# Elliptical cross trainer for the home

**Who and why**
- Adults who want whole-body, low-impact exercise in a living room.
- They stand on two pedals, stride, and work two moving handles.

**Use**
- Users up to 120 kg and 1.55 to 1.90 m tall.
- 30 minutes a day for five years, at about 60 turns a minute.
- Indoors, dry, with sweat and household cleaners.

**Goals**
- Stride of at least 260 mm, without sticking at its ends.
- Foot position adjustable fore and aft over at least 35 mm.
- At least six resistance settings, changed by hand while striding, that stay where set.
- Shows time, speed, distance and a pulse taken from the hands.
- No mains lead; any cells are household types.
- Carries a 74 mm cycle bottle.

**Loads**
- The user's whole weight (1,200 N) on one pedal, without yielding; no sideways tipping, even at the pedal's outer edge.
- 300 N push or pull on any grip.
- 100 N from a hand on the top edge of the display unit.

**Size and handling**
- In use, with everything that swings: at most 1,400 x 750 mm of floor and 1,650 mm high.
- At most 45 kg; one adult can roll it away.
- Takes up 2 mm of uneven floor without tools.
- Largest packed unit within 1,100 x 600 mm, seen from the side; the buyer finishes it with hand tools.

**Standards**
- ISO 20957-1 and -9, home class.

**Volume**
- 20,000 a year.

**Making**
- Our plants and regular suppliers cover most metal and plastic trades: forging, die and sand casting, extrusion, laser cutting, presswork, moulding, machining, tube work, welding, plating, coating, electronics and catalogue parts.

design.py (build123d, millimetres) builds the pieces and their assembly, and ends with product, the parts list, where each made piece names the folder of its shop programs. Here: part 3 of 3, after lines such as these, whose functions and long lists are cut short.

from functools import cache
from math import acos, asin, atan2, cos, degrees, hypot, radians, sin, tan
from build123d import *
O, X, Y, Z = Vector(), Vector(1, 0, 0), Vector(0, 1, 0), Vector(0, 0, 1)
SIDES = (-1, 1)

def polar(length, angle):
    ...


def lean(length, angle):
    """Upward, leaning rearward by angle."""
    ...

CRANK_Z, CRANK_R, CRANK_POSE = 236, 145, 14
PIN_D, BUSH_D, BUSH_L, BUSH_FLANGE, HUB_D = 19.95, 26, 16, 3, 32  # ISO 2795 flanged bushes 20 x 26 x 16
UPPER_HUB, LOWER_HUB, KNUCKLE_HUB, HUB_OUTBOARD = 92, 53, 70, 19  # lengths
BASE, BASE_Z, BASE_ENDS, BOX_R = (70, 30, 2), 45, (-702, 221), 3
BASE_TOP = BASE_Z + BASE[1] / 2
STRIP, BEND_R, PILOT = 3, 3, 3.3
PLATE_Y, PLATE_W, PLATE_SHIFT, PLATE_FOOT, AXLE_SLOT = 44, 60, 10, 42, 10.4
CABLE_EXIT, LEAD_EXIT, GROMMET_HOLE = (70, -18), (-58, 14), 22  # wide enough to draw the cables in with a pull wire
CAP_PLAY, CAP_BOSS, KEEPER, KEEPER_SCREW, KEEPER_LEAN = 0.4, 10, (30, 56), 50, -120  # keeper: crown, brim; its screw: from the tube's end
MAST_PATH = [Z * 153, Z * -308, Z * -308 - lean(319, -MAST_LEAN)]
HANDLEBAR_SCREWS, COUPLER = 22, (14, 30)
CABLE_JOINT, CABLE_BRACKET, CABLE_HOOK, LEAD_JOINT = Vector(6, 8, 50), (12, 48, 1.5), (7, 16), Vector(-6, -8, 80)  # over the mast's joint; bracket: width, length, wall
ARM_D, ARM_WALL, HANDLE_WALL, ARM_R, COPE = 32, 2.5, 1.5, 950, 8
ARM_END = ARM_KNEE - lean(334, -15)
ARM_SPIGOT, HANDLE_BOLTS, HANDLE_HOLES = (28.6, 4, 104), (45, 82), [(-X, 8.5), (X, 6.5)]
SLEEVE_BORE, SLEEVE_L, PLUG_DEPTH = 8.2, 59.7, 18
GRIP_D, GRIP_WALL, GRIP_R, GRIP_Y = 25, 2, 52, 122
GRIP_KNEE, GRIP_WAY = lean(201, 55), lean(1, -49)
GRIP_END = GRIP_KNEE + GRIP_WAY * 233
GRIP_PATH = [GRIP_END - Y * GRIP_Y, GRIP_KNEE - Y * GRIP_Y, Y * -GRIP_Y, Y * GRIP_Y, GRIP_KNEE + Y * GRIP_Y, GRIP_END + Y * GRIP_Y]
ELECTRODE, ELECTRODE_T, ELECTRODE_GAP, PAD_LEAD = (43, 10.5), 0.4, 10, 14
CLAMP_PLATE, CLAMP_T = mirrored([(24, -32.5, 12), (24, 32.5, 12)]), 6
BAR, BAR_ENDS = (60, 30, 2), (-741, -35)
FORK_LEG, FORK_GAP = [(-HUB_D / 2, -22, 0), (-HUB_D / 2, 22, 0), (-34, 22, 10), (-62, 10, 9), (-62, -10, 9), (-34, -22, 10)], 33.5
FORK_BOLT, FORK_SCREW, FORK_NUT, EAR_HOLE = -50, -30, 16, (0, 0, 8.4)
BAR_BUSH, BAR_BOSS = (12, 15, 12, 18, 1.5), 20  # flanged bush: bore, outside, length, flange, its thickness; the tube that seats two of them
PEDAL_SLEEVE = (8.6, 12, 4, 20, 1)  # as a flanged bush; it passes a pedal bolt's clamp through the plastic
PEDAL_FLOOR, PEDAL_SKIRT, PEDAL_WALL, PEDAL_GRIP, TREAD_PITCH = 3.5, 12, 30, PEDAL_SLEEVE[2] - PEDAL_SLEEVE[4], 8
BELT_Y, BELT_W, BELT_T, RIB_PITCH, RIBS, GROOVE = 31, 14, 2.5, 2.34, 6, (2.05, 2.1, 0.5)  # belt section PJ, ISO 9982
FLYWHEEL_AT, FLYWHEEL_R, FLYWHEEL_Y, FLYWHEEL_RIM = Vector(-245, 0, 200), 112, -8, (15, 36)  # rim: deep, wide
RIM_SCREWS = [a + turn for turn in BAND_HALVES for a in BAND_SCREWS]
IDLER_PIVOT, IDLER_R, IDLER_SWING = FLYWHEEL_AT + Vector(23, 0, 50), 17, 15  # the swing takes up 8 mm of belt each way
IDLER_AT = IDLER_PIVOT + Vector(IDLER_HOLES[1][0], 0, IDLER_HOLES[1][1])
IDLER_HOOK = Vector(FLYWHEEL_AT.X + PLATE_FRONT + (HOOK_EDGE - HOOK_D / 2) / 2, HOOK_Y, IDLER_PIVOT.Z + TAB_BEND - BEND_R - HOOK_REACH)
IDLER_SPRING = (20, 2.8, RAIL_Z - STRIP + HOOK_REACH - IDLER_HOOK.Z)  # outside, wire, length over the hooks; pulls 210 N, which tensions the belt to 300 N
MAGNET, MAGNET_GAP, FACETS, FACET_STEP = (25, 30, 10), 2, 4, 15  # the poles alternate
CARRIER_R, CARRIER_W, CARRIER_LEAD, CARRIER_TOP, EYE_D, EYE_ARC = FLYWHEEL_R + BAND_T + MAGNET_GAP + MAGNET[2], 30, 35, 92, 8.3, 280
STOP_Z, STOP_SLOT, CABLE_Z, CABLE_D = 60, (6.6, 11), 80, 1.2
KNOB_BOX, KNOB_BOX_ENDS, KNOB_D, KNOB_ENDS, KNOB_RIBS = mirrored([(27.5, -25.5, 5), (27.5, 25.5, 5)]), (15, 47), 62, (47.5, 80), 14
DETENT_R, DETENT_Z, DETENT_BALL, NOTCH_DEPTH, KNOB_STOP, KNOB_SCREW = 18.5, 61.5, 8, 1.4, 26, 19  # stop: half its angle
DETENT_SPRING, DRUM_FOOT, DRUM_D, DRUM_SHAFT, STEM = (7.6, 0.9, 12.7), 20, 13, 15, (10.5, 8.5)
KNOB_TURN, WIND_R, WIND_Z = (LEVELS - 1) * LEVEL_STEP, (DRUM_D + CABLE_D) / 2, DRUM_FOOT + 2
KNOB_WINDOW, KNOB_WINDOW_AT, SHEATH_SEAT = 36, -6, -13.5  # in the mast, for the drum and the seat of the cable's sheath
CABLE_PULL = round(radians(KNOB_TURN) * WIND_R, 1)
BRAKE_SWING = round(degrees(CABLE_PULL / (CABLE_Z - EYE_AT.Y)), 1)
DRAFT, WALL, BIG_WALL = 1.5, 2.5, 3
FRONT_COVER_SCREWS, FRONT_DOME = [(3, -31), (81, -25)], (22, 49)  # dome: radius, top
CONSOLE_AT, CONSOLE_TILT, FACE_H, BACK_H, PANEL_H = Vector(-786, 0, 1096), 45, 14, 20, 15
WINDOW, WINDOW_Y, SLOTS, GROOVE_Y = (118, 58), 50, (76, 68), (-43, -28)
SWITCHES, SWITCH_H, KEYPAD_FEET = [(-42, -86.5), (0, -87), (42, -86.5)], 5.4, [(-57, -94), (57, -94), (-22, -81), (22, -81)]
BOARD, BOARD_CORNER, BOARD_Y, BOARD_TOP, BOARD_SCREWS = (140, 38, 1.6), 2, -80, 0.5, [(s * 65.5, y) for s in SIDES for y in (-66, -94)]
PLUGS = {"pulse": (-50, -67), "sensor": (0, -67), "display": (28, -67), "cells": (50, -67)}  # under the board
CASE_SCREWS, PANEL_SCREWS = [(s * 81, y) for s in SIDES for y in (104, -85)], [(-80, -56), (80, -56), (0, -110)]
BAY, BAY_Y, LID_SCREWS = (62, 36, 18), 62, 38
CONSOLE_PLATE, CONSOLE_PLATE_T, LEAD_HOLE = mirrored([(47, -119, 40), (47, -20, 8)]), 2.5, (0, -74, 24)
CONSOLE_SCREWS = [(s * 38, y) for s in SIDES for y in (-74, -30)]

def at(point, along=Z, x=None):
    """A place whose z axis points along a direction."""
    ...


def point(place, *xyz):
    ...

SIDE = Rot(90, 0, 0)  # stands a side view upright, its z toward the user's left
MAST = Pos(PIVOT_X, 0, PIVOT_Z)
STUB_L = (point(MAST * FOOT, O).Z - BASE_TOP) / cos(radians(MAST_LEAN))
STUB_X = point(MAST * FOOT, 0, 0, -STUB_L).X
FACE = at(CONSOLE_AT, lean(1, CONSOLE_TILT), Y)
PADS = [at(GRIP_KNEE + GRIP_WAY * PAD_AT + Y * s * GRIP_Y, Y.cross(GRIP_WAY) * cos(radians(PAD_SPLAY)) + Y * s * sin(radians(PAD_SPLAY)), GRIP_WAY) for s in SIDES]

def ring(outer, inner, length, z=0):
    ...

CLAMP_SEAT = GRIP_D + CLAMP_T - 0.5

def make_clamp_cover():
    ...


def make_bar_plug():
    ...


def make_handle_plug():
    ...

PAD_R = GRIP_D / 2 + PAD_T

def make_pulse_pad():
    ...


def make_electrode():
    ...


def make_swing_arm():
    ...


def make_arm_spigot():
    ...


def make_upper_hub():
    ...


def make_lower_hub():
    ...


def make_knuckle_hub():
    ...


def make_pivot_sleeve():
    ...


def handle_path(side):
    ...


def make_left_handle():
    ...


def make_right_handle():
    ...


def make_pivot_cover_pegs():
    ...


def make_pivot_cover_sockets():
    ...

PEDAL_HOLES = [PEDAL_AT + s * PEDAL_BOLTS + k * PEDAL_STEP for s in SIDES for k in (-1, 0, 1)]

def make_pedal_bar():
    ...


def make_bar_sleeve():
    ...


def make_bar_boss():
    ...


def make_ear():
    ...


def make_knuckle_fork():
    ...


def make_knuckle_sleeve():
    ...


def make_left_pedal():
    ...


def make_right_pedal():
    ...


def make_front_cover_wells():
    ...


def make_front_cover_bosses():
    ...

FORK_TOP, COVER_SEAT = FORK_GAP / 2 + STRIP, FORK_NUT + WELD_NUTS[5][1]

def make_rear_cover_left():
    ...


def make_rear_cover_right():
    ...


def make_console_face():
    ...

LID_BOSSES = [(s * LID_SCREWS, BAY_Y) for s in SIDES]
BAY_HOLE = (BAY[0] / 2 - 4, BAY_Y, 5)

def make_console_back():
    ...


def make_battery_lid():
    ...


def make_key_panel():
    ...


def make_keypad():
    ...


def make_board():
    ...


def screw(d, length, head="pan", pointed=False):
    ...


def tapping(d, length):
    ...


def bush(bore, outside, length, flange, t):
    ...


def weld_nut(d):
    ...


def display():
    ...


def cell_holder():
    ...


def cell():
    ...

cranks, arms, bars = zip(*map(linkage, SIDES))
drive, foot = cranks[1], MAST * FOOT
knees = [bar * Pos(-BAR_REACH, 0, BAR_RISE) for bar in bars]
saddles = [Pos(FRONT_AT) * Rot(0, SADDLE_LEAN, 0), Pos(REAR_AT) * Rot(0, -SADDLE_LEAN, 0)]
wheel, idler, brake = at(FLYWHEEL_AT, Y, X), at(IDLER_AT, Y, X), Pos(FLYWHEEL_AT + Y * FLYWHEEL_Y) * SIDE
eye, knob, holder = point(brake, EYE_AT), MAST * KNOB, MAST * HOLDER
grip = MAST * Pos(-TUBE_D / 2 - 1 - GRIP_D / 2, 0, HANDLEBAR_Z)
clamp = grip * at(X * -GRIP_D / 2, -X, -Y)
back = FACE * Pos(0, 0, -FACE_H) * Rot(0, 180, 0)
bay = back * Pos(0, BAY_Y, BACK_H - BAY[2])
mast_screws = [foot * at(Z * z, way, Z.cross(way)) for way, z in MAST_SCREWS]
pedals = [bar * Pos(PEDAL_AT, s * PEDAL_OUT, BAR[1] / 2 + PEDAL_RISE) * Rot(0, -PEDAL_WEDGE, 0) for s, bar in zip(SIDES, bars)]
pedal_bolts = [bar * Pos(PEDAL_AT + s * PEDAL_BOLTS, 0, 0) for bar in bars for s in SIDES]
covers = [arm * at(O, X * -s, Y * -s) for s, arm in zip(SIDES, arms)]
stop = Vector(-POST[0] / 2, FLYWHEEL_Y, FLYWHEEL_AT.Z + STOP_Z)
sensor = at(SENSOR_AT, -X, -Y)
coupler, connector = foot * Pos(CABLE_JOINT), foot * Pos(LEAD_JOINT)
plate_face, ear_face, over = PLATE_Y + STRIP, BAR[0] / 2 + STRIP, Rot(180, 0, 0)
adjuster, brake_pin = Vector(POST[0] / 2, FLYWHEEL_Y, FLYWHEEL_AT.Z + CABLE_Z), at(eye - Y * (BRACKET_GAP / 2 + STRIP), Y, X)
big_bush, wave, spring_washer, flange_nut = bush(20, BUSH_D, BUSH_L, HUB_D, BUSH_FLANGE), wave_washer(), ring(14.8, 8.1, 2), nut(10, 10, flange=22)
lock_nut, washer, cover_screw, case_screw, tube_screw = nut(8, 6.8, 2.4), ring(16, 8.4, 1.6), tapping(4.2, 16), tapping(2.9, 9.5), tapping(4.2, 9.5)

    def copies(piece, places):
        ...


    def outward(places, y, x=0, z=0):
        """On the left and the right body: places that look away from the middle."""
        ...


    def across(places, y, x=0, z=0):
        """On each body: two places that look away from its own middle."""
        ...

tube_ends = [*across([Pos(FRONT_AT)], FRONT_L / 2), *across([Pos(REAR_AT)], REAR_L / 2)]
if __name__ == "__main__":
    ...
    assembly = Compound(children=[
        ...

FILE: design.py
        *copies(spring_washer, [clamp * Pos(0, s * HANDLEBAR_SCREWS, CLAMP_T) for s in SIDES]),  # Clamp washer
        *copies(screw(8, 30, "cap"), [clamp * Pos(0, s * HANDLEBAR_SCREWS, CLAMP_T + 2) for s in SIDES]),  # Clamp screw
        clamp * Pos(0, 0, CLAMP_T - CLAMP_SEAT) * make_clamp_cover(),  # Clamp cover-1
        clamp * Pos(0, 0, CLAMP_T + WALL) * screw(4, 8),  # Clamp cover screw-1
        *copies(make_bar_plug(), [grip * at(GRIP_END + Y * s * GRIP_Y, GRIP_WAY) for s in SIDES]),  # Bar plug
        *copies(make_pulse_pad(), [grip * pad for pad in PADS]),  # Pulse pad
        *copies(make_electrode(), [grip * pad * Rot(0, 0, a) for pad in PADS for a in (0, 180)]),  # Electrode
        *copies(cover_screw, [grip * pad * Pos(0, 0, -GRIP_D / 2) * over for pad in PADS]),  # Pad screw

        FACE * make_console_face(),  # Console face-1
        back * make_console_back(),  # Console back-1
        FACE * make_key_panel(),  # Key panel-1
        FACE * make_keypad(),  # Keypad-1
        FACE * Pos(0, BOARD_Y, BOARD_TOP - BOARD[2]) * make_board(),  # Board-1
        FACE * Pos(0, WINDOW_Y, -WALL) * display(),  # Display-1
        bay * cell_holder(),  # Cell holder-1
        *copies(cell(), [bay * at((s * -25.15, s * 7.6, 8.4), X * s) for s in SIDES]),  # Cell
        back * Pos(0, BAY_Y, BACK_H) * make_battery_lid(),  # Battery lid-1
        *copies(case_screw, [FACE * Pos(x, y, BOARD_TOP - BOARD[2]) * over for x, y in BOARD_SCREWS]),  # Board screw
        *copies(case_screw, [FACE * Pos(x, y, -WALL) * over for x, y in PANEL_SCREWS]),  # Panel screw
        *copies(case_screw, [back * Pos(x, y, WALL) for x, y in CASE_SCREWS]),  # Case screw
        *copies(case_screw, [back * Pos(x, y, BACK_H + 2) for x, y in LID_BOSSES]),  # Lid screw
        *copies(ring(5, 4, 8, -8), [back * Pos(x, y, BACK_H) for x, y in CONSOLE_SCREWS]),  # Insert
        *copies(screw(4, 10), [back * Pos(x, y, BACK_H + CONSOLE_PLATE_T) for x, y in CONSOLE_SCREWS]),  # Console screw

        *copies(make_swing_arm(), arms),  # Swing arm
        *copies(make_upper_hub(), outward(arms, HUB_OUTBOARD - UPPER_HUB)),  # Upper hub
        *copies(make_lower_hub(), outward(arms, -LOWER_HUB / 2, ARM_END.X, ARM_END.Z)),  # Lower hub
        *copies(make_arm_spigot(), arms),  # Arm spigot
        *copies(big_bush, across([arm * Pos(0, s * (HUB_OUTBOARD - UPPER_HUB / 2), 0) for s, arm in zip(SIDES, arms)], UPPER_HUB / 2)),  # Upper bush
        *copies(big_bush, across(arms, LOWER_HUB / 2, ARM_END.X, ARM_END.Z)),  # Lower bush
        arms[0] * make_left_handle(),  # Left handle-1
        arms[1] * make_right_handle(),  # Right handle-1
        *copies(make_handle_plug(), [arm * Pos(handle_path(s)[-1]) for s, arm in zip(SIDES, arms)]),  # Handle plug
        *copies(screw(8, 29, "sleeve"), [arm * at((-ARM_D / 2, 0, z), -X, Y) for arm in arms for z in HANDLE_BOLTS]),  # Sleeve bolt
        *copies(ring(11.8, 6.1, 1.6), [arm * at((ARM_D / 2, 0, z), X) for arm in arms for z in HANDLE_BOLTS]),  # Handle washer
        *copies(screw(6, 16, "button"), [arm * at((ARM_D / 2 + 1.6, 0, z), X) for arm in arms for z in HANDLE_BOLTS]),  # Handle screw
        *copies(make_pivot_cover_pegs(), covers),  # Pivot cover A
        *copies(make_pivot_cover_sockets(), covers),  # Pivot cover B

        *copies(make_pedal_bar(), bars),  # Pedal bar
        *copies(make_bar_sleeve(), [bar * Pos(x, 0, -BAR[1] / 2) for bar in bars for x in PEDAL_HOLES]),  # Bar sleeve
        *copies(make_bar_boss(), [bar * Pos(FORK_BOLT, 0, -BAR[1] / 2) for bar in bars]),  # Bar boss
        *copies(make_ear(), [knee * Pos(0, s * (BAR[0] + STRIP) / 2 + STRIP / 2, 0) * SIDE for knee in knees for s in SIDES]),  # Ear
        *copies(make_pivot_sleeve(), outward(knees, -SLEEVE_L / 2)),  # Pivot sleeve
        *copies(washer, outward(knees, ear_face)),  # Pivot washer
        *copies(screw(8, 80, "hex"), outward(knees, ear_face + 1.6)),  # Pivot bolt
        *copies(lock_nut, [p * over for p in outward(knees, -ear_face)]),  # Pivot nut
        *copies(make_knuckle_hub(), outward(bars, -KNUCKLE_HUB / 2)),  # Knuckle hub
        *copies(make_knuckle_fork(), bars),  # Knuckle fork
        *copies(big_bush, across(bars, KNUCKLE_HUB / 2)),  # Knuckle bush
        *copies(weld_nut(5), [bar * at((FORK_SCREW, 0, s * FORK_NUT), Z * s) for bar in bars for s in SIDES]),  # Fork nut
        *copies(make_knuckle_sleeve(), [bar * Pos(FORK_BOLT, 0, -FORK_GAP / 2) for bar in bars]),  # Knuckle sleeve
        *copies(bush(*BAR_BUSH), [bar * at((FORK_BOLT, 0, s * BAR[1] / 2), Z * s) for bar in bars for s in SIDES]),  # Bar bush
        *copies(screw(8, 50, "hex"), [bar * Pos(FORK_BOLT, 0, FORK_TOP) for bar in bars]),  # Knuckle bolt
        *copies(lock_nut, [bar * Pos(FORK_BOLT, 0, -FORK_TOP) * over for bar in bars]),  # Knuckle nut
        pedals[0] * make_left_pedal(),  # Left pedal-1
        pedals[1] * make_right_pedal(),  # Right pedal-1
        *copies(bush(*PEDAL_SLEEVE), [p * Pos(0, 0, BAR[1] / 2 + PEDAL_GRIP) for p in pedal_bolts]),  # Pedal sleeve
        *copies(screw(8, 45, "hex"), [p * Pos(0, 0, BAR[1] / 2 + PEDAL_SLEEVE[2]) for p in pedal_bolts]),  # Pedal bolt
        *copies(washer, [p * Pos(0, 0, -BAR[1] / 2) * over for p in pedal_bolts]),  # Pedal washer
        *copies(lock_nut, [p * Pos(0, 0, -BAR[1] / 2 - 1.6) * over for p in pedal_bolts]),  # Pedal nut
        *copies(make_front_cover_wells(), [knee * SIDE for knee in knees]),  # Front cover A
        *copies(make_front_cover_bosses(), [knee * SIDE for knee in knees]),  # Front cover B
        *copies(tapping(4.2, 19), [knee * SIDE * Pos(x, y, WALL) for knee in knees for x, y in FRONT_COVER_SCREWS]),  # Front cover screw
        *copies(make_rear_cover_left(), [bars[0], bars[1] * over]),  # Rear cover A
        *copies(make_rear_cover_right(), [bars[0] * over, bars[1]]),  # Rear cover B
        *copies(screw(5, 10), [bar * at((FORK_SCREW, 0, s * (COVER_SEAT + WALL)), Z * s) for bar in bars for s in SIDES]),  # Rear cover screw
    ])

    def named(name, *numbers):
        return [f"{name}-{n}" for n in numbers or (1,)]

    def every(*names):
        """Copies of pieces given as a name, or as (name, count)."""
        return [c for n in names for c in (named(n) if isinstance(n, str) else named(n[0], *range(1, n[1] + 1)))]

    def half(i, *names):
        """The left (0) or right (1) copies of pieces given as a name, or as (name, count a side)."""
        return [c for n in names for c in (named(n, i + 1) if isinstance(n, str) else named(n[0], *range(i * n[1] + 1, (i + 1) * n[1] + 1)))]

    def joined(how, first, others):
        return [[first, other, how] for other in others]

    def put(names, way=None, travel=60, **more):
        return {"put": [names] if isinstance(names, str) else names, **({"from": way, "travel": travel} if way else {}), **more}

    def group(name, *steps):
        return {"group": name, "steps": list(steps)}

    def made(material, finish, *names):
        return {n: {"folder": n.lower().replace(" ", "_"), "material": material, "finish": finish} for n in names}

    def bought(what, *names, **more):
        return {n: {"bought": what, **more} for n in names}

    def thread(d, pitch, z0, z1, male=False):
        return [{"male": male, "d": d, "pitch": pitch, "from": [0, 0, z0], "to": [0, 0, z1]}]

    def up(place):
        return Plane(place).z_dir

    def ahead(place):
        return Plane(place).x_dir

    paint, grey, dark, zinc = "#b9bdc2 paint", "#e4e5e6 plastic", "#4b4e53 plastic", {"material": "steel", "finish": "zinc steel"}
    welded, sprung, rubber = {"material": "mild steel S235", "finish": paint}, {"material": "spring steel", "finish": "blackened steel"}, {"material": "rubber", "finish": "black rubber"}
    pieces = {
        **made("mild steel S235", paint, "Saddle", "Mast spigot", "Gusset", "Post plate", "Post", "Brace", "Top rail", "Bearing housing", "Brake bracket", "Front stabilizer", "Rear stabilizer", "Crush sleeve",
               "Mast", "Cross tube", "Console plate", "Upper hub", "Lower hub", "Pedal bar", "Bar sleeve", "Bar boss", "Ear", "Knuckle hub", "Knuckle fork", "Crank arm", "Cross arm"),
        **made("structural steel S355", paint, "Base tube", "Mast stub", "Flywheel plate", "Mast head", "Mast axle", "Handlebar", "Clamp plate", "Swing arm", "Arm spigot", "Left handle", "Right handle", "Crank pin", "Crank hub"),
        **made("mild steel S235", "#4b4e53 paint", "Holder wire", "Holder plate"),
        **made("mild steel S235", "zinc steel", "Idler arm", "Idler roller", "Brake carrier"),
        **made("mild steel S235", "blackened steel", "Shaft flange", "Pivot sleeve", "Knuckle sleeve"),
        **made("alloy steel 42CrMo4", "blackened steel", "Crank shaft"),
        **made("steel C45", "blackened steel", "Flywheel axle"),
        **made("cast iron", "black paint", "Flywheel"),
        **made("aluminium 1050-H14", "aluminium", "Brake band"),
        **made("spring steel", "blackened steel", "Idler spring", "Brake spring", "Detent spring"),
        **made("stainless steel 304", "stainless steel", "Electrode"),
        **made("HIPS", grey, "Left shroud", "Right shroud", "Left foot cover", "Right foot cover"),
        **made("ABS", grey, "Pivot cover A", "Pivot cover B", "Front cover A", "Front cover B", "Rear cover A", "Rear cover B", "Clamp cover", "Knob housing", "Console face", "Console back", "Key panel", "Battery lid"),
        **made("ABS", "#8e9298 plastic", "Disc", "Knob", "Pulse pad"),
        **made("PP", "#8e9298 plastic", "Left pedal", "Right pedal", "Front cap", "Keeper"),
        **made("TPE", "#8e9298 plastic", "Handle plug", "Bar plug", "Levelling cap"),
        **made("PA6-GF30", dark, "Pulley"),
        **made("acetal (POM)", grey, "Cable drum"),
        **made("silicone", "dark grey rubber", "Keypad"),
        **made("FR4", "green", "Board"),
        **bought("BEARING 6005", "Crank bearing outer", "Crank bearing inner"),
        **bought("BEARING 6000", "Small bearing outer", "Small bearing inner"),
        **bought("ISO4017 M8x16", "Axle screw"), **bought("ISO4017 M8x45", "Pedal bolt"), **bought("ISO4017 M8x50", "Knuckle bolt"), **bought("ISO4017 M8x80", "Pivot bolt"),
        **bought("ISO4017 M6x20", "Pulley bolt"), **bought("ISO4017 M6x90", "Stop screw"), **bought("ISO4762 M8x30", "Clamp screw"), **bought("ISO4762 M10x35", "Idler bolt"),
        **bought("ISO7380 M8x16", "Mast screw"), **bought("ISO7380 M8x20", "Idler pivot"), **bought("ISO7380 M6x16", "Handle screw"),
        **bought("ISO10642 M3x10", "Band screw"),  # these and the pan head machine screws have a locking patch on the thread
        **bought("ISO7045 M5x10", "Rear cover screw"), **bought("ISO7045 M5x12", "Holder screw"), **bought("ISO7045 M4x10", "Console screw", "Stub screw"), **bought("ISO7045 M4x8", "Clamp cover screw"), **bought("INSERT M4x8", "Insert"),
        **bought("TAPPING 4.2x9.5", "Sensor screw", "Frame screw", "Cap screw"), **bought("TAPPING 4.2x13", "Disc screw", "Keeper screw"),
        **bought("TAPPING 4.2x16", "Shroud screw", "Pad screw"), **bought("TAPPING 4.2x19", "Front cover screw"), **bought("TAPPING 4.2x38", "Drum screw"), **bought("TAPPING 4.2x70", "Knob screw"),
        **bought("TAPPING 2.9x9.5", "Board screw", "Panel screw", "Case screw", "Lid screw"),
        **bought("ISO7040 M8", "Pivot nut", "Knuckle nut", "Pedal nut", "Idler pivot nut"), **bought("ISO7040 M6", "Pulley nut"), **bought("ISO10511 M10x1.25", "Pin nut"), **bought("ISO10511 M10", "Idler nut"),
        **bought("ISO4035 M10x1.25", "Thin nut"), **bought("ISO4032 M6", "Jam nut"), **bought("DIN1587 M8", "Dome nut"), **bought("DIN6799 6", "Brake clip"),
        **bought("ISO7089 M8", "Pedal washer", "Pivot washer"), **bought("ISO7089 M6", "Pulley washer"), **bought("MAGNET 12x5", "Sensor magnet"), **bought("BALL 8", "Detent ball"), **bought("CELL AA", "Cell"),
        **bought("hexagon weld nut M6", "Weld nut", **welded, threads=thread(6, 1, 0, 5.2)),
        **bought("round weld nut M5 x 8", "Holder nut", "Fork nut", **welded, threads=thread(5, 0.8, 0, 8)),
        **bought("round weld nut M8 x 8", "Spigot nut", **welded, threads=thread(8, 1.25, 0, 8)),
        **bought("round weld-in threaded sleeve M8 x 30", "Threaded sleeve", **welded, threads=thread(8, 1.25, 0, 30)),
        **bought("serrated flange nut DIN 6923 M10x1.25", "Crank nut", "Axle nut", **zinc, threads=thread(10, 1.25, 0, 10)),
        **bought("carriage bolt DIN 603 M8x75", "Carriage bolt", **zinc, threads=thread(8, 1.25, -53, -75, True)),
        **bought("square neck sleeve bolt 8 x 29 with M6 thread", "Sleeve bolt", **zinc, threads=thread(6, 1, -29, -13)),
        **bought("cable adjuster M6x30", "Cable adjuster", **zinc, threads=thread(6, 1, 0, -30, True)),
        **bought("screw-on cable nipple 6 x 7", "Cable nipple", **zinc),
        **bought("Bowden cable coupler with hook, 32 mm of travel", "Cable bracket", "Cable hook", **zinc),
        **bought("in-line plug and socket, 2 poles", "Sensor plug", material="PA6", finish=dark, grams=2),  # drawn as a mated pair
        **bought("flanged compression limiter M8, 8.6 x 12 x 4", "Pedal sleeve", **zinc),
        **bought("grooved clevis pin 8 x 40", "Brake pivot", **zinc),
        **bought("curved washer 8.4 x 20 x 2", "Saddle washer", "Mast washer", **zinc),
        **bought("washer 8.4 x 32 x 2", "Axle washer", **zinc), **bought("washer 10.5 x 32 x 2", "Pin washer", **zinc), **bought("washer DIN 9021 8.4 x 24 x 2", "Idler washer", **zinc),
        **bought("washer 4.3 x 20 x 1", "Drum washer", **zinc), **bought("shim ring 10.2 x 15 x 2", "Idler shim", **zinc), **bought("spacer ring 8.2 x 12 x 3.2", "Idler sleeve", **zinc),
        **bought("split lock washer DIN 127 8.1 x 14.8 x 2", "Saddle lock washer", "Mast lock washer", "Axle lock washer", "Clamp washer", **sprung),  # lock washers are drawn pressed flat
        **bought("split lock washer DIN 127 6.1 x 11.8 x 1.6", "Handle washer", **sprung),
        **bought("bowed spring washer 20.3 x 28 x 0.3, 3 high when free", "Wave washer", **sprung, flexible=True),
        **bought("circlip DIN 471 25 x 1.2", "Circlip", **sprung), **bought("circlip DIN 472 47 x 1.75", "Housing clip", **sprung, flexible=True),
        **bought("oil-filled sintered flanged bush 20 x 26 x 16", "Upper bush", "Lower bush", "Knuckle bush", material="sintered bronze", finish="bronze"),
        **bought("oil-filled sintered flanged bush 12 x 15 x 12", "Bar bush", material="sintered bronze", finish="bronze"),
        **bought("rubber cable sleeve 5 x 8.2 x 8", "Cable bush", **rubber), **bought("push-in rubber grommet 16 x 26 x 7 for a hole of 22", "Grommet", **rubber),
        **bought("ribbed belt 6 PJ 1080", "Belt", **rubber),  # drawn without its ribs
        **bought("ferrite block magnet 30 x 25 x 10", "Brake magnet", material="ferrite", finish="dark grey", grams=36),
        **bought("reed switch sensor with screw tab", "Reed switch", material="ABS", finish=dark, grams=5),
        **bought("segment LCD module 3 V 0.003 W with I2C driver", "Display", material="glass", finish="#6f7d72 plastic", grams=60),
        **bought("battery holder 2 x AA with leads", "Cell holder", material="ABS", finish=dark, grams=8),
    }

    bodies = {
        "frame": ["Base tube-1"],
        "crank": every("Crank shaft", "Shaft flange", "Circlip", "Pulley", "Sensor magnet", ("Pulley washer", 4), ("Pulley bolt", 4), ("Pulley nut", 4), ("Cross arm", 4), ("Disc screw", 16), ("Wave washer", 2),
                       *((n, 2) for n in ("Crank bearing inner", "Crank hub", "Crank arm", "Crank pin", "Disc", "Crank nut", "Pin washer", "Pin nut"))),
        "flywheel": every("Flywheel", ("Brake band", 2), ("Band screw", len(RIM_SCREWS)), ("Small bearing outer", 2)),
        "idler": every("Idler arm", ("Idler shim", 2), "Idler bolt", "Idler nut") + named("Small bearing inner", 3, 4),
        "roller": every("Idler roller") + named("Small bearing outer", 3, 4),
        "brake": every("Brake carrier", "Cable nipple", ("Brake magnet", FACETS)),
        "knob": every("Knob", "Cable drum", "Drum washer", "Drum screw"),
        "detent": every("Detent ball"),
        "hook": every("Cable hook"),
    }
    joins = [  # welds are MIG
        *joined("weld", "Base tube-1", every(("Saddle", 2), "Mast stub", ("Gusset", 2), "Post plate", "Brace", ("Flywheel plate", 2), "Brake bracket")),
        *joined("weld", "Post-1", every("Post plate", "Brace", "Top rail", "Bearing housing", ("Weld nut", 2))), *joined("weld", "Top rail-1", every(("Flywheel plate", 2))),
        *joined("weld", "Mast stub-1", every("Mast spigot", ("Gusset", 2))), *joined("weld", "Mast spigot-1", every(("Spigot nut", 4))),
        *joined("weld", "Mast-1", every("Cross tube", "Mast head", ("Holder nut", 2))), *joined("weld", "Mast head-1", every("Console plate", ("Threaded sleeve", 2))),
        ["Cross tube-1", "Mast axle-1", "weld"], ["Handlebar-1", "Clamp plate-1", "weld"], ["Crank shaft-1", "Shaft flange-1", "weld"],
        ["Holder wire-1", "Holder plate-1", "weld"],  # a resistance weld
        *joined("snap", "Bearing housing-1", every(("Housing clip", 2))), *joined("press", "Crank shaft-1", every(("Crank bearing inner", 2))),
        *joined("press", "Flywheel-1", every(("Small bearing outer", 2))), *joined("press", "Idler roller-1", named("Small bearing outer", 3, 4)),
        *joined("press", "Handlebar-1", every(("Bar plug", 2))), ["Mast head-1", "Cable bush-1", "press"],
        *joined("press", "Console back-1", every(("Insert", 4))),  # knurled, and melted in
        ["Crank shaft-1", "Circlip-1", "snap"], ["Brake pivot-1", "Brake clip-1", "snap"], *joined("snap", "Base tube-1", every(("Grommet", 2))),
        ["Pulley-1", "Sensor magnet-1", "glue"], ["Console face-1", "Display-1", "glue"], ["Console back-1", "Cell holder-1", "glue"], *joined("glue", "Brake carrier-1", every(("Brake magnet", FACETS))),
    ]

    joints = [
        {"name": "crank", "type": "hinge", "on": "frame", "moves": "crank", "at": Z * CRANK_Z, "axis": -Y},
        {"name": "flywheel", "type": "hinge", "on": "frame", "moves": "flywheel", "at": FLYWHEEL_AT, "axis": -Y},
        {"name": "idler", "type": "hinge", "on": "frame", "moves": "idler", "at": IDLER_PIVOT + Y * PLATE_Y, "axis": Y, "range": [-IDLER_SWING, 0]},  # it swings as far past 0 with a long or stretched belt
        {"name": "roller", "type": "hinge", "on": "idler", "moves": "roller", "at": IDLER_AT + Y * BELT_Y, "axis": -Y},
        {"name": "knob", "type": "hinge", "on": "frame", "moves": "knob", "at": point(knob, 0, 0, KNOB_ENDS[0]), "axis": X, "range": [0, KNOB_TURN], "holds_by": ["Detent ball-1", "Knob-1"]},
        {"name": "detent", "type": "slide", "on": "frame", "moves": "detent", "at": point(knob, 0, -DETENT_R, DETENT_Z), "axis": X, "range": [-NOTCH_DEPTH - 0.2, 0]},
        {"name": "hook", "type": "slide", "on": "frame", "moves": "hook", "at": coupler.position, "axis": up(foot), "range": [0, CABLE_PULL]},
        {"name": "brake", "type": "hinge", "on": "frame", "moves": "brake", "at": eye, "axis": Y, "range": [0, BRAKE_SWING]},
    ]  # stop screw, cable adjuster and each pedal's three pairs of holes are settings made with a spanner, and have no joint

    for n, side in enumerate(("left", "right"), 1):
        bodies[f"{side} wheel"], bodies[f"{side} foot"] = [f"Front cap-{n}", f"Keeper-{n}", f"Keeper screw-{n}"], [f"Levelling cap-{n}"]
        joints += [{"name": f"{side} wheel", "type": "hinge", "on": "frame", "moves": f"{side} wheel", "at": tube_ends[n - 1].position, "axis": Y},
                   {"name": f"{side} foot", "type": "hinge", "on": "frame", "moves": f"{side} foot", "at": tube_ends[n + 1].position, "axis": Y, "holds_by": [f"Levelling cap-{n}", "Rear stabilizer-1"]}]

    frame_steps = [
        group("spigot", put("Mast spigot-1"), *(put(f"Spigot nut-{k}", up(m), 20) for k, m in enumerate(mast_screws, 1))),
        group("stub", put("Mast stub-1"), put("@spigot", up(foot), 100)),
        group("post", put("Post-1"), put("Bearing housing-1", Y), put("Weld nut-1", -X), put("Weld nut-2", X)),
        group("welded frame", put("Base tube-1"), put("Saddle-1", -X), put("Saddle-2", X), put("@stub", Z), put("Gusset-1", -Y), put("Gusset-2", Y), put("Post plate-1", Z), put("@post", Z),
              put("Brace-1", Z + X), put("Brake bracket-1", Z), put("Flywheel plate-1", -Y), put("Flywheel plate-2", Y), put("Top rail-1", Z)),
        put("@welded frame"), put(every(("Grommet", 2)), Z, 20),
        put("Housing clip-1", -Y, 30), put("Housing clip-2", Y, 30),
        group("shaft", put("Crank shaft-1"), put("Shaft flange-1", Y, 80), put("Pulley-1", -Y, 130), put("Sensor magnet-1", -Y),
              put(every(("Pulley washer", 4)), -Y), put(every(("Pulley bolt", 4)), -Y), put(every(("Pulley nut", 4)), Y), put(half(1, "Crank bearing outer", "Crank bearing inner"), -Y, 120)),
        group("idler", put("Idler roller-1"), *(put(named("Small bearing outer", n) + named("Small bearing inner", n), Y * s, 30) for n, s in zip((3, 4), SIDES)),
              put("Idler shim-1", -Y, 30), put("Idler bolt-1", -Y), put("Idler shim-2", Y, 30), put("Idler arm-1", Y, 30), put("Idler nut-1", Y, 30)),
        put("@idler", path=[X * 65, Y * 80]), put("Idler pivot-1", Y, 30), *(put(f"Idler {n}-1", path=[Y * -20, X * -65, Y * 80]) for n in ("sleeve", "washer", "pivot nut")),
        put("Reed switch-1", path=[X * -10, Y * 60]), put("Sensor screw-1", path=[X * -20, Y * 60]),
        group("brake", put("Brake carrier-1"), *(put(m, -X, 20) for m in every(("Brake magnet", FACETS)))),
        put("@brake", path=[Z * 30, Y * -80]), put("Brake pivot-1", -Y), put("Brake clip-1", Z, 15), put("Jam nut-1", -Y), put("Brake spring-1", -Y), put("Stop screw-1", path=[X * -260, Y * -100]),
        put("Jam nut-2", X, 20), put("Cable adjuster-1", X, 40),
        put("@shaft", Y, 140), put(half(0, "Crank bearing outer", "Crank bearing inner"), -Y, 80),  # drawn on by its inner ring, with a sleeve and the crank nut
        put("Circlip-1", -Y, 70),
        group("flywheel", put("Flywheel-1"), put("Brake band-1", -Z, 130), put("Brake band-2", Z, 130),
              *(put(f"Band screw-{k}", point(wheel, polar(1, a)) - FLYWHEEL_AT, 20) for k, a in enumerate(RIM_SCREWS, 1)),
              put("Flywheel axle-1", Y, 110), *(put(half(i, "Small bearing outer", "Small bearing inner"), Y * s) for i, s in enumerate(SIDES)),
              put("Thin nut-1", -Y, 30), put("Thin nut-2", Y, 30)),
        put("@flywheel", path=[X * -110, X * -50 + Z * 50, Y * -120]), put("Axle nut-1", -Y, 30), put("Axle nut-2", Y, 30),
        put("Belt-1", in_place="wound"),  # endless: it comes in hung on the flywheel's hub, and is rolled onto the pulley
        put("Idler spring-1", -X, 30), put("Cable nipple-1", -Y, 80), put(every("Cable bracket", "Cable hook"), up(foot)), put("Sensor plug-1", up(foot)),
    ]
    mast_steps = [
        group("axle", put("Cross tube-1"), put("Mast axle-1", Y, 300)),
        group("mast", put("Mast-1"), put("@axle", Y, 240), put("Mast head-1", Z), put("Console plate-1", up(FACE)), put(every(("Threaded sleeve", 2)), -X),
              put(every(("Holder nut", 2)), ahead(holder), 20)),
        group("knob", put("Knob housing-1"), put("Cable drum-1", -X), put("Detent spring-1", X, 30), put("Detent ball-1", X, 20), put("Knob-1", X), put("Drum washer-1", -X, 30), put("Drum screw-1", -X)),
        group("mast with knob", put("@mast"), put("@knob", X), put("Knob screw-1", -X, 80)),
        put("@mast with knob", up(foot), 110),  # the buyer first hooks the two brake cables together and plugs the sensor's leads
        *(put(f"{n}-{k + 1}", up(m), 30) for k, m in enumerate(mast_screws) for n in ("Mast washer", "Mast lock washer", "Mast screw")),
        group("holder", put("Holder wire-1"), put("Holder plate-1", path=[X * 3, Z * 2 + X * 20])), put("@holder", X), put(every(("Holder screw", 2)), ahead(holder), 20),
        group("key panel", put("Key panel-1"), put("Keypad-1", -up(FACE), 30), put("Board-1", -up(FACE), 30), put(every(("Board screw", 4)), -up(FACE), 20)),
        group("console back", put("Console back-1"), put(every(("Insert", 4)), up(back), 20), put("Cell holder-1", up(back), 30), put(every(("Cell", 2)), up(back), 30),
              put("Battery lid-1", up(back), 20), put(every(("Lid screw", 2)), up(back), 20)),
        group("console", put("Console face-1"), put("Display-1", -up(FACE), 30), put("@key panel", up(FACE), 30), put(every(("Panel screw", 3)), -up(FACE), 30),
              put("@console back", up(back), 30), put(every(("Case screw", 4)), up(back), 30)),
        group("handlebar", put("Handlebar-1"), put("Clamp plate-1", -X), put(every(("Bar plug", 2)), GRIP_WAY, 30),
              *(step for i, pad in enumerate(PADS) for step in (put(half(i, "Pulse pad"), up(pad), 30), put(half(i, ("Electrode", 2)), up(pad), 20), put(half(i, "Pad screw"), -up(pad), 30)))),
        put("Cable bush-1", -X, 20), put("@handlebar", -X, 250), put(every(("Clamp washer", 2)), -X, 20), put(every(("Clamp screw", 2)), -X, 40), put("Clamp cover-1", -X, 50), put("Clamp cover screw-1", -X, 30),
        put("@console", up(FACE)), put(every(("Console screw", 4)), up(back), 20),
    ]
    cover_steps = [put("Right shroud-1", Y, 100), put("Left shroud-1", -Y, 100), put(named("Shroud screw", 1, 2, 3), -Y, 100), put(named("Shroud screw", 4, 5), Y, 100),
                   put("Left foot cover-1", -Y), put("Right foot cover-1", Y), *(put(half(i, ("Frame screw", 3), "Stub screw"), Y * s) for i, s in enumerate(SIDES))]
    stand_steps = [group(f"cap {k}", put(f"Front cap-{k}"), put(f"Keeper-{k}", Y * -s), put(f"Keeper screw-{k}", Y * -s)) for k, s in enumerate(SIDES, 1)]
    cap_steps = {"Front": [put("@cap 1", -Y, 70), put("@cap 2", Y, 70), put(every(("Cap screw", 2)), lean(1, KEEPER_LEAN), 20)], "Rear": [put("Levelling cap-1", -Y), put("Levelling cap-2", Y)]}
    side_steps, loops = [], []

    for i, (s, side, end) in enumerate(zip(SIDES, ("Left", "Right"), ("Front", "Rear"))):
        n, out, own = i + 1, Y * s, lambda *names: half(i, *names)
        arm, bar, knuckle = (f"{side.lower()} {name}" for name in ("arm", "bar", "knuckle"))
        bodies[arm] = [f"{side} handle-1"] + own("Swing arm", "Upper hub", "Lower hub", "Arm spigot", "Handle plug", "Pivot cover A", "Pivot cover B", *((p, 2) for p in ("Upper bush", "Lower bush", "Sleeve bolt", "Handle washer", "Handle screw")))
        bodies[knuckle] = own("Knuckle hub", "Knuckle fork", "Knuckle sleeve", "Knuckle bolt", "Knuckle nut", "Rear cover A", "Rear cover B", *((p, 2) for p in ("Knuckle bush", "Fork nut", "Rear cover screw")))
        bodies[bar] = [f"{side} pedal-1"] + own("Pedal bar", ("Bar sleeve", 6), "Bar boss", "Pivot sleeve", "Pivot washer", "Pivot bolt", "Pivot nut", "Front cover A", "Front cover B",
                                               *((p, 2) for p in ("Ear", "Bar bush", "Pedal sleeve", "Pedal bolt", "Pedal washer", "Pedal nut", "Front cover screw")))
        joins += [*joined("weld", f"{end} stabilizer-1", own(("Crush sleeve", 2))), *joined("weld", f"Crank arm-{n}", own("Crank hub", "Crank pin", ("Cross arm", 2))),
                  *joined("weld", f"Swing arm-{n}", own("Upper hub", "Lower hub")), own("Upper hub", "Arm spigot") + ["weld"],
                  *joined("weld", f"Pedal bar-{n}", own(("Ear", 2), ("Bar sleeve", 6), "Bar boss")), *joined("weld", f"Knuckle fork-{n}", own("Knuckle hub", ("Fork nut", 2))),
                  *(j for hub in ("Upper", "Lower", "Knuckle") for j in joined("press", f"{hub} hub-{n}", own((f"{hub} bush", 2)))), *joined("press", f"Bar boss-{n}", own(("Bar bush", 2))),
                  [f"{side} handle-1", f"Handle plug-{n}", "press"], own("Pivot cover A", "Pivot cover B") + ["snap"], *joined("glue", f"Pulse pad-{n}", own(("Electrode", 2)))]
        joints += [{"name": knuckle, "type": "hinge", "on": "crank", "moves": knuckle, "at": bars[i].position, "axis": Y},
                   {"name": bar, "type": "hinge", "on": knuckle, "moves": bar, "at": point(bars[i], X * FORK_BOLT), "axis": up(bars[i]), "range": [-1, 1]},  # takes up misalignment
                   {"name": arm, "type": "hinge", "on": "frame", "moves": arm, "at": arms[i].position, "axis": Y}]
        loops.append({"between": [bar, arm], "at": knees[i].position, "axis": Y})
        pair = lambda name: [put(c, Y * t, 30) for c, t in zip(own((name, 2)), SIDES)]
        normal, forward = up(bars[i]), ahead(arms[i])
        stand_steps += [
            group(end, put(f"{end} stabilizer-1"), put(own(("Crush sleeve", 2)), up(saddles[i])), *cap_steps[end]),
            put(f"@{end}", -up(saddles[i])), put(own(("Carriage bolt", 2)), -up(saddles[i]), 90),
            *(put(c, path=[up(saddles[i]) * 15, Y * t * 60]) for p in ("Saddle washer", "Saddle lock washer", "Dome nut") for c, t in zip(own((p, 2)), SIDES))]
        side_steps += [
            group(f"{side} crank", put(own("Crank arm")), put(own("Crank hub"), out), put(own("Crank pin"), out), *(put(c, out) for c in own(("Cross arm", 2))),
                  put(own("Disc"), out, 180), put(own(("Disc screw", 8)), -out, 40)),
            put(f"@{side} crank", out), put(own("Crank nut"), out, 30), put(own("Wave washer"), out, 110),
            group(arm, put(own("Swing arm")), put(own("Upper hub"), up(arms[i])), put(own("Lower hub"), -Z), put(own("Arm spigot"), up(arms[i])), *pair("Upper bush"), *pair("Lower bush"),
                  put(own("Pivot sleeve"), out, 70)),
            put(f"Wave washer-{n + 2}", out, 110), put(f"@{arm}", out, 120), *(put(own(p), out, 30) for p in ("Axle washer", "Axle lock washer", "Axle screw")),
            group(knuckle, put(own("Knuckle hub")), put(own("Knuckle fork"), -ahead(bars[i])), *(put(c, normal * t, 20) for c, t in zip(own(("Fork nut", 2)), SIDES)), *pair("Knuckle bush")),
            group(bar, put(own("Pedal bar")), put(own(("Bar sleeve", 6), "Bar boss"), normal, 40), *pair("Ear"), *(put(c, normal * t, 20) for c, t in zip(own(("Bar bush", 2)), SIDES)),
                  put(own("Knuckle sleeve"), normal, 40), put(f"@{knuckle}", ahead(bars[i])), put(own("Knuckle bolt"), normal), put(own("Knuckle nut"), -normal, 20)),
            put(f"@{bar}", out, 140, turn={"at": bars[i].position, "axis": Y, "angle": -4}), put(own("Pin washer"), out, 30), put(own("Pin nut"), out, 30),
            put(own("Pivot washer"), out, 20), put(own("Pivot bolt"), out, 90), put(own("Pivot nut"), -out, 20),
            put(f"{side} handle-1", up(arms[i]), 100), put(own("Handle plug"), up(arms[i]), 30), put(own(("Sleeve bolt", 2)), -forward, 40),
            *(put(own((p, 2)), forward, 30) for p in ("Handle washer", "Handle screw")),
            put(f"{side} pedal-1", normal), put(own(("Pedal sleeve", 2)), normal, 30), put(own(("Pedal bolt", 2)), normal, 70), put(own(("Pedal washer", 2)), -normal, 20), put(own(("Pedal nut", 2)), -normal, 20),
            put(own("Rear cover A"), normal * -s, 40), put(own("Rear cover B"), normal * s, 40), *(put(c, normal * t, 30) for c, t in zip(own(("Rear cover screw", 2)), SIDES)),
            put(own("Front cover B"), Y, 50), put(own("Front cover A"), -Y, 50), put(own(("Front cover screw", 2)), -Y, 60),
            put(own("Pivot cover B"), forward * s, 40), put(own("Pivot cover A"), forward * -s, 40)]

    def down_mast(s, joint):
        """Inside the mast, past the cross tube to the joint."""
        x, y = s * (HUB_D / 2 + 5), s * 4
        return [["frame", point(MAST, x, y, 0), -Z], ["frame", point(MAST, x / 2, y, -110), -Z], ["frame", point(foot, joint.X, joint.Y, 160), -up(foot)]]

    def along_base(y, exit_x, exit_y):
        """From the stub through the base tube, and out through a grommet."""
        return [["frame", point(foot, 0, y, 12 - STUB_L), -up(foot)], ["frame", [STUB_X + 50, y, BASE_Z], X], ["frame", [exit_x - 50, exit_y, BASE_Z - 8], X], ["frame", [exit_x, exit_y, BASE_TOP], Z + X]]

    def reverse(points):
        return [[body, spot, -way] for body, spot, way in points[::-1]]

    def via(place, xyz, way):
        """A point of a cable on the frame, and its direction there."""
        return ["frame", point(place, Vector(xyz)), point(place, way) - place.position]

    def plugged(name, dx=0):
        """From inside the console up into a plug under the board."""
        return [via(FACE, (PLUGS[name][0] + dx, PLUGS[name][1], BOARD_TOP - BOARD[2] - 5), Z)]

    def pulse_lead(i, s):
        """From an electrode through handlebar, mast head and console plate."""
        pad, bar = grip * PADS[i], FilletPolyline(GRIP_PATH[::-SIDES[i]], radius=GRIP_R).wire()
        return [via(pad, (s * PAD_LEAD, 0, PAD_R - ELECTRODE_T), -Z), via(pad, (s * PAD_LEAD - 8, 7 * s, 3), -X), *(via(grip, bar @ (k / 20), bar % (k / 20)) for k in range(3, 10)),
                via(grip, (GRIP_D / 2, SIDES[i], s), X), via(FACE, (s - 4, LEAD_HOLE[1] + SIDES[i], -FACE_H - BACK_H), Z), via(FACE, (-25, -70, -17), -X), *plugged("pulse", 2 * SIDES[i] + s)]

    upper_sheath = [via(knob, (WIND_R, SHEATH_SEAT, WIND_Z), -Y), *down_mast(1, CABLE_JOINT), via(coupler, Z * sum(CABLE_BRACKET[1:]), -Z)]  # the slack that lets the mast be lifted off isn't drawn
    lower_sheath = [via(coupler, Z * -CABLE_BRACKET[2], -Z), *along_base(4, *CABLE_EXIT), ["frame", adjuster + Vector(90, -16, -80), Z], ["frame", adjuster + X * 23, -X]]
    product = {
        "name": "Magnetic elliptical cross trainer",
        "yearly": 20000,
        "pieces": pieces, "bodies": bodies, "joins": joins, "joints": joints, "loops": loops,
        "stops": [{"joint": "brake", "at": 0, "between": ["Brake carrier-1", "Stop screw-1"]},
                  *({"joint": "knob", "at": a, "between": ["Knob-1", "Knob housing-1"]} for a in (0, KNOB_TURN))],
        "couples": [{"follows": "flywheel", "drive": "crank", "between": ["Flywheel-1", "Pulley-1"], "belt": "Belt-1"},
                    {"follows": "roller", "drive": "crank", "between": ["Idler roller-1", "Pulley-1"], "belt": "Belt-1", "crossed": True},  # the belt is open, and the roller runs on its back
                    {"follows": "hook", "drive": "knob", "ratio": CABLE_PULL / KNOB_TURN, "cable": True}, {"follows": "brake", "drive": "hook", "ratio": BRAKE_SWING / CABLE_PULL, "cable": True}],
        "followers": [{"joint": "detent", "between": ["Detent ball-1", "Knob-1"], "toward": 1}, {"joint": "idler", "between": ["Idler roller-1", "Belt-1"], "toward": 1}],
        "limbs": [{"name": f"key {n}", "of": "Keypad-1", "box": [[x - reach, -99, BOARD_TOP + 3], [x + reach, -80.5, PANEL_H + 2]], "at": point(FACE, x, -80.5, PANEL_H - WALL - 1), "axis": Y, "range": [0, 6]}
                  for n, ((x, _), reach) in enumerate(zip(SWITCHES, (12, 19, 12)), 1)],
        "springs": [{"copy": "Idler spring-1", "from": ["idler", IDLER_HOOK], "to": ["frame", IDLER_HOOK + Z * IDLER_SPRING[2]]},
                    {"copy": "Brake spring-1", "from": ["brake", point(brake, CARRIER_R + STRIP, STOP_Z)], "to": ["frame", stop - X * 10.4]},
                    {"copy": "Detent spring-1", "from": ["frame", point(knob, 0, -DETENT_R, KNOB_BOX_ENDS[1] - 1)], "to": ["detent", point(knob, 0, -DETENT_R, KNOB_BOX_ENDS[1] - 1 + DETENT_SPRING[2])]}],
        "cables": [
            {"d": CABLE_D, "finish": "steel", "through": [["knob", point(knob, WIND_R, 0, WIND_Z), -Z], *upper_sheath, ["hook", point(coupler, Z * CABLE_HOOK[1]), -up(foot)]]},  # upper brake wire; its turn round the drum isn't drawn
            {"d": CABLE_D, "finish": "steel", "through": [["hook", point(coupler, Z * 6), -up(foot)], *lower_sheath, ["frame", adjuster - X * 10, -X],
                                                          *(["brake", point(brake, CARRIER_R - x, CABLE_Z), -X] for x in (0, 5))]},  # lower brake wire
            *({"d": 5, "finish": "black rubber", "through": sheath} for sheath in (upper_sheath, lower_sheath)),
            {"d": 3, "finish": "black rubber", "through": [via(sensor, (0, -12, 4), -Y), *reverse(along_base(-4, *LEAD_EXIT)), via(connector, Z * -12, Z)]},  # two-core sensor lead in the frame
            {"d": 3, "finish": "black rubber", "through": [via(connector, Z * 12, Z), *reverse(down_mast(-1, LEAD_JOINT)), via(MAST, (-5, -14, MAST_PATH[0].Z), Z),
                                                           via(FACE, (4, LEAD_HOLE[1], -FACE_H - BACK_H), Z), *plugged("sensor")]},  # and in the mast
            {"d": 3, "finish": "grey rubber", "through": [via(FACE, (PLUGS["display"][0], WINDOW_Y - 25, -WALL - 5), -Z), via(FACE, (PLUGS["display"][0], -35, -17), -Y), *plugged("display")]},  # four-core display lead
            *({"d": 1.2, "finish": f"{colour} rubber", "through": [via(bay, (BAY_HOLE[0], s, 0), -Z), via(FACE, (-BAY_HOLE[0] + s, 30, -12), -Y), via(FACE, (40 + s, -35, -21), -Y), *plugged("cells", s)]}
              for s, colour in zip(SIDES, ("black", "red"))),  # battery leads
            *({"d": 1.2, "finish": "black rubber", "through": pulse_lead(i, s)} for i in (0, 1) for s in SIDES),
        ],  # sensor and pulse leads also part at plugs inside the mast's head, which aren't drawn
        "order": frame_steps + mast_steps + cover_steps + stand_steps + side_steps,
        "show": [{"move": {"knob": 120}, "seconds": 1}, {"move": {"crank": 1080}, "seconds": 4.5, "steady": True}, {"move": {"knob": 0}, "seconds": 0.5}],
        "carries": [{"on": ["Left pedal-1"], "newtons": 1200}],
        "spec": {"volts": 3, "size": [1170, 660, 1460], "grams": 41800,
                 "loads": [{"on": "Left handle-1", "newtons": 300, "way": -X, "at": point(arms[0], handle_path(-1)[-1] - Z * 50)}, {"joint": "knob", "newton_metres": 3}]},
    }
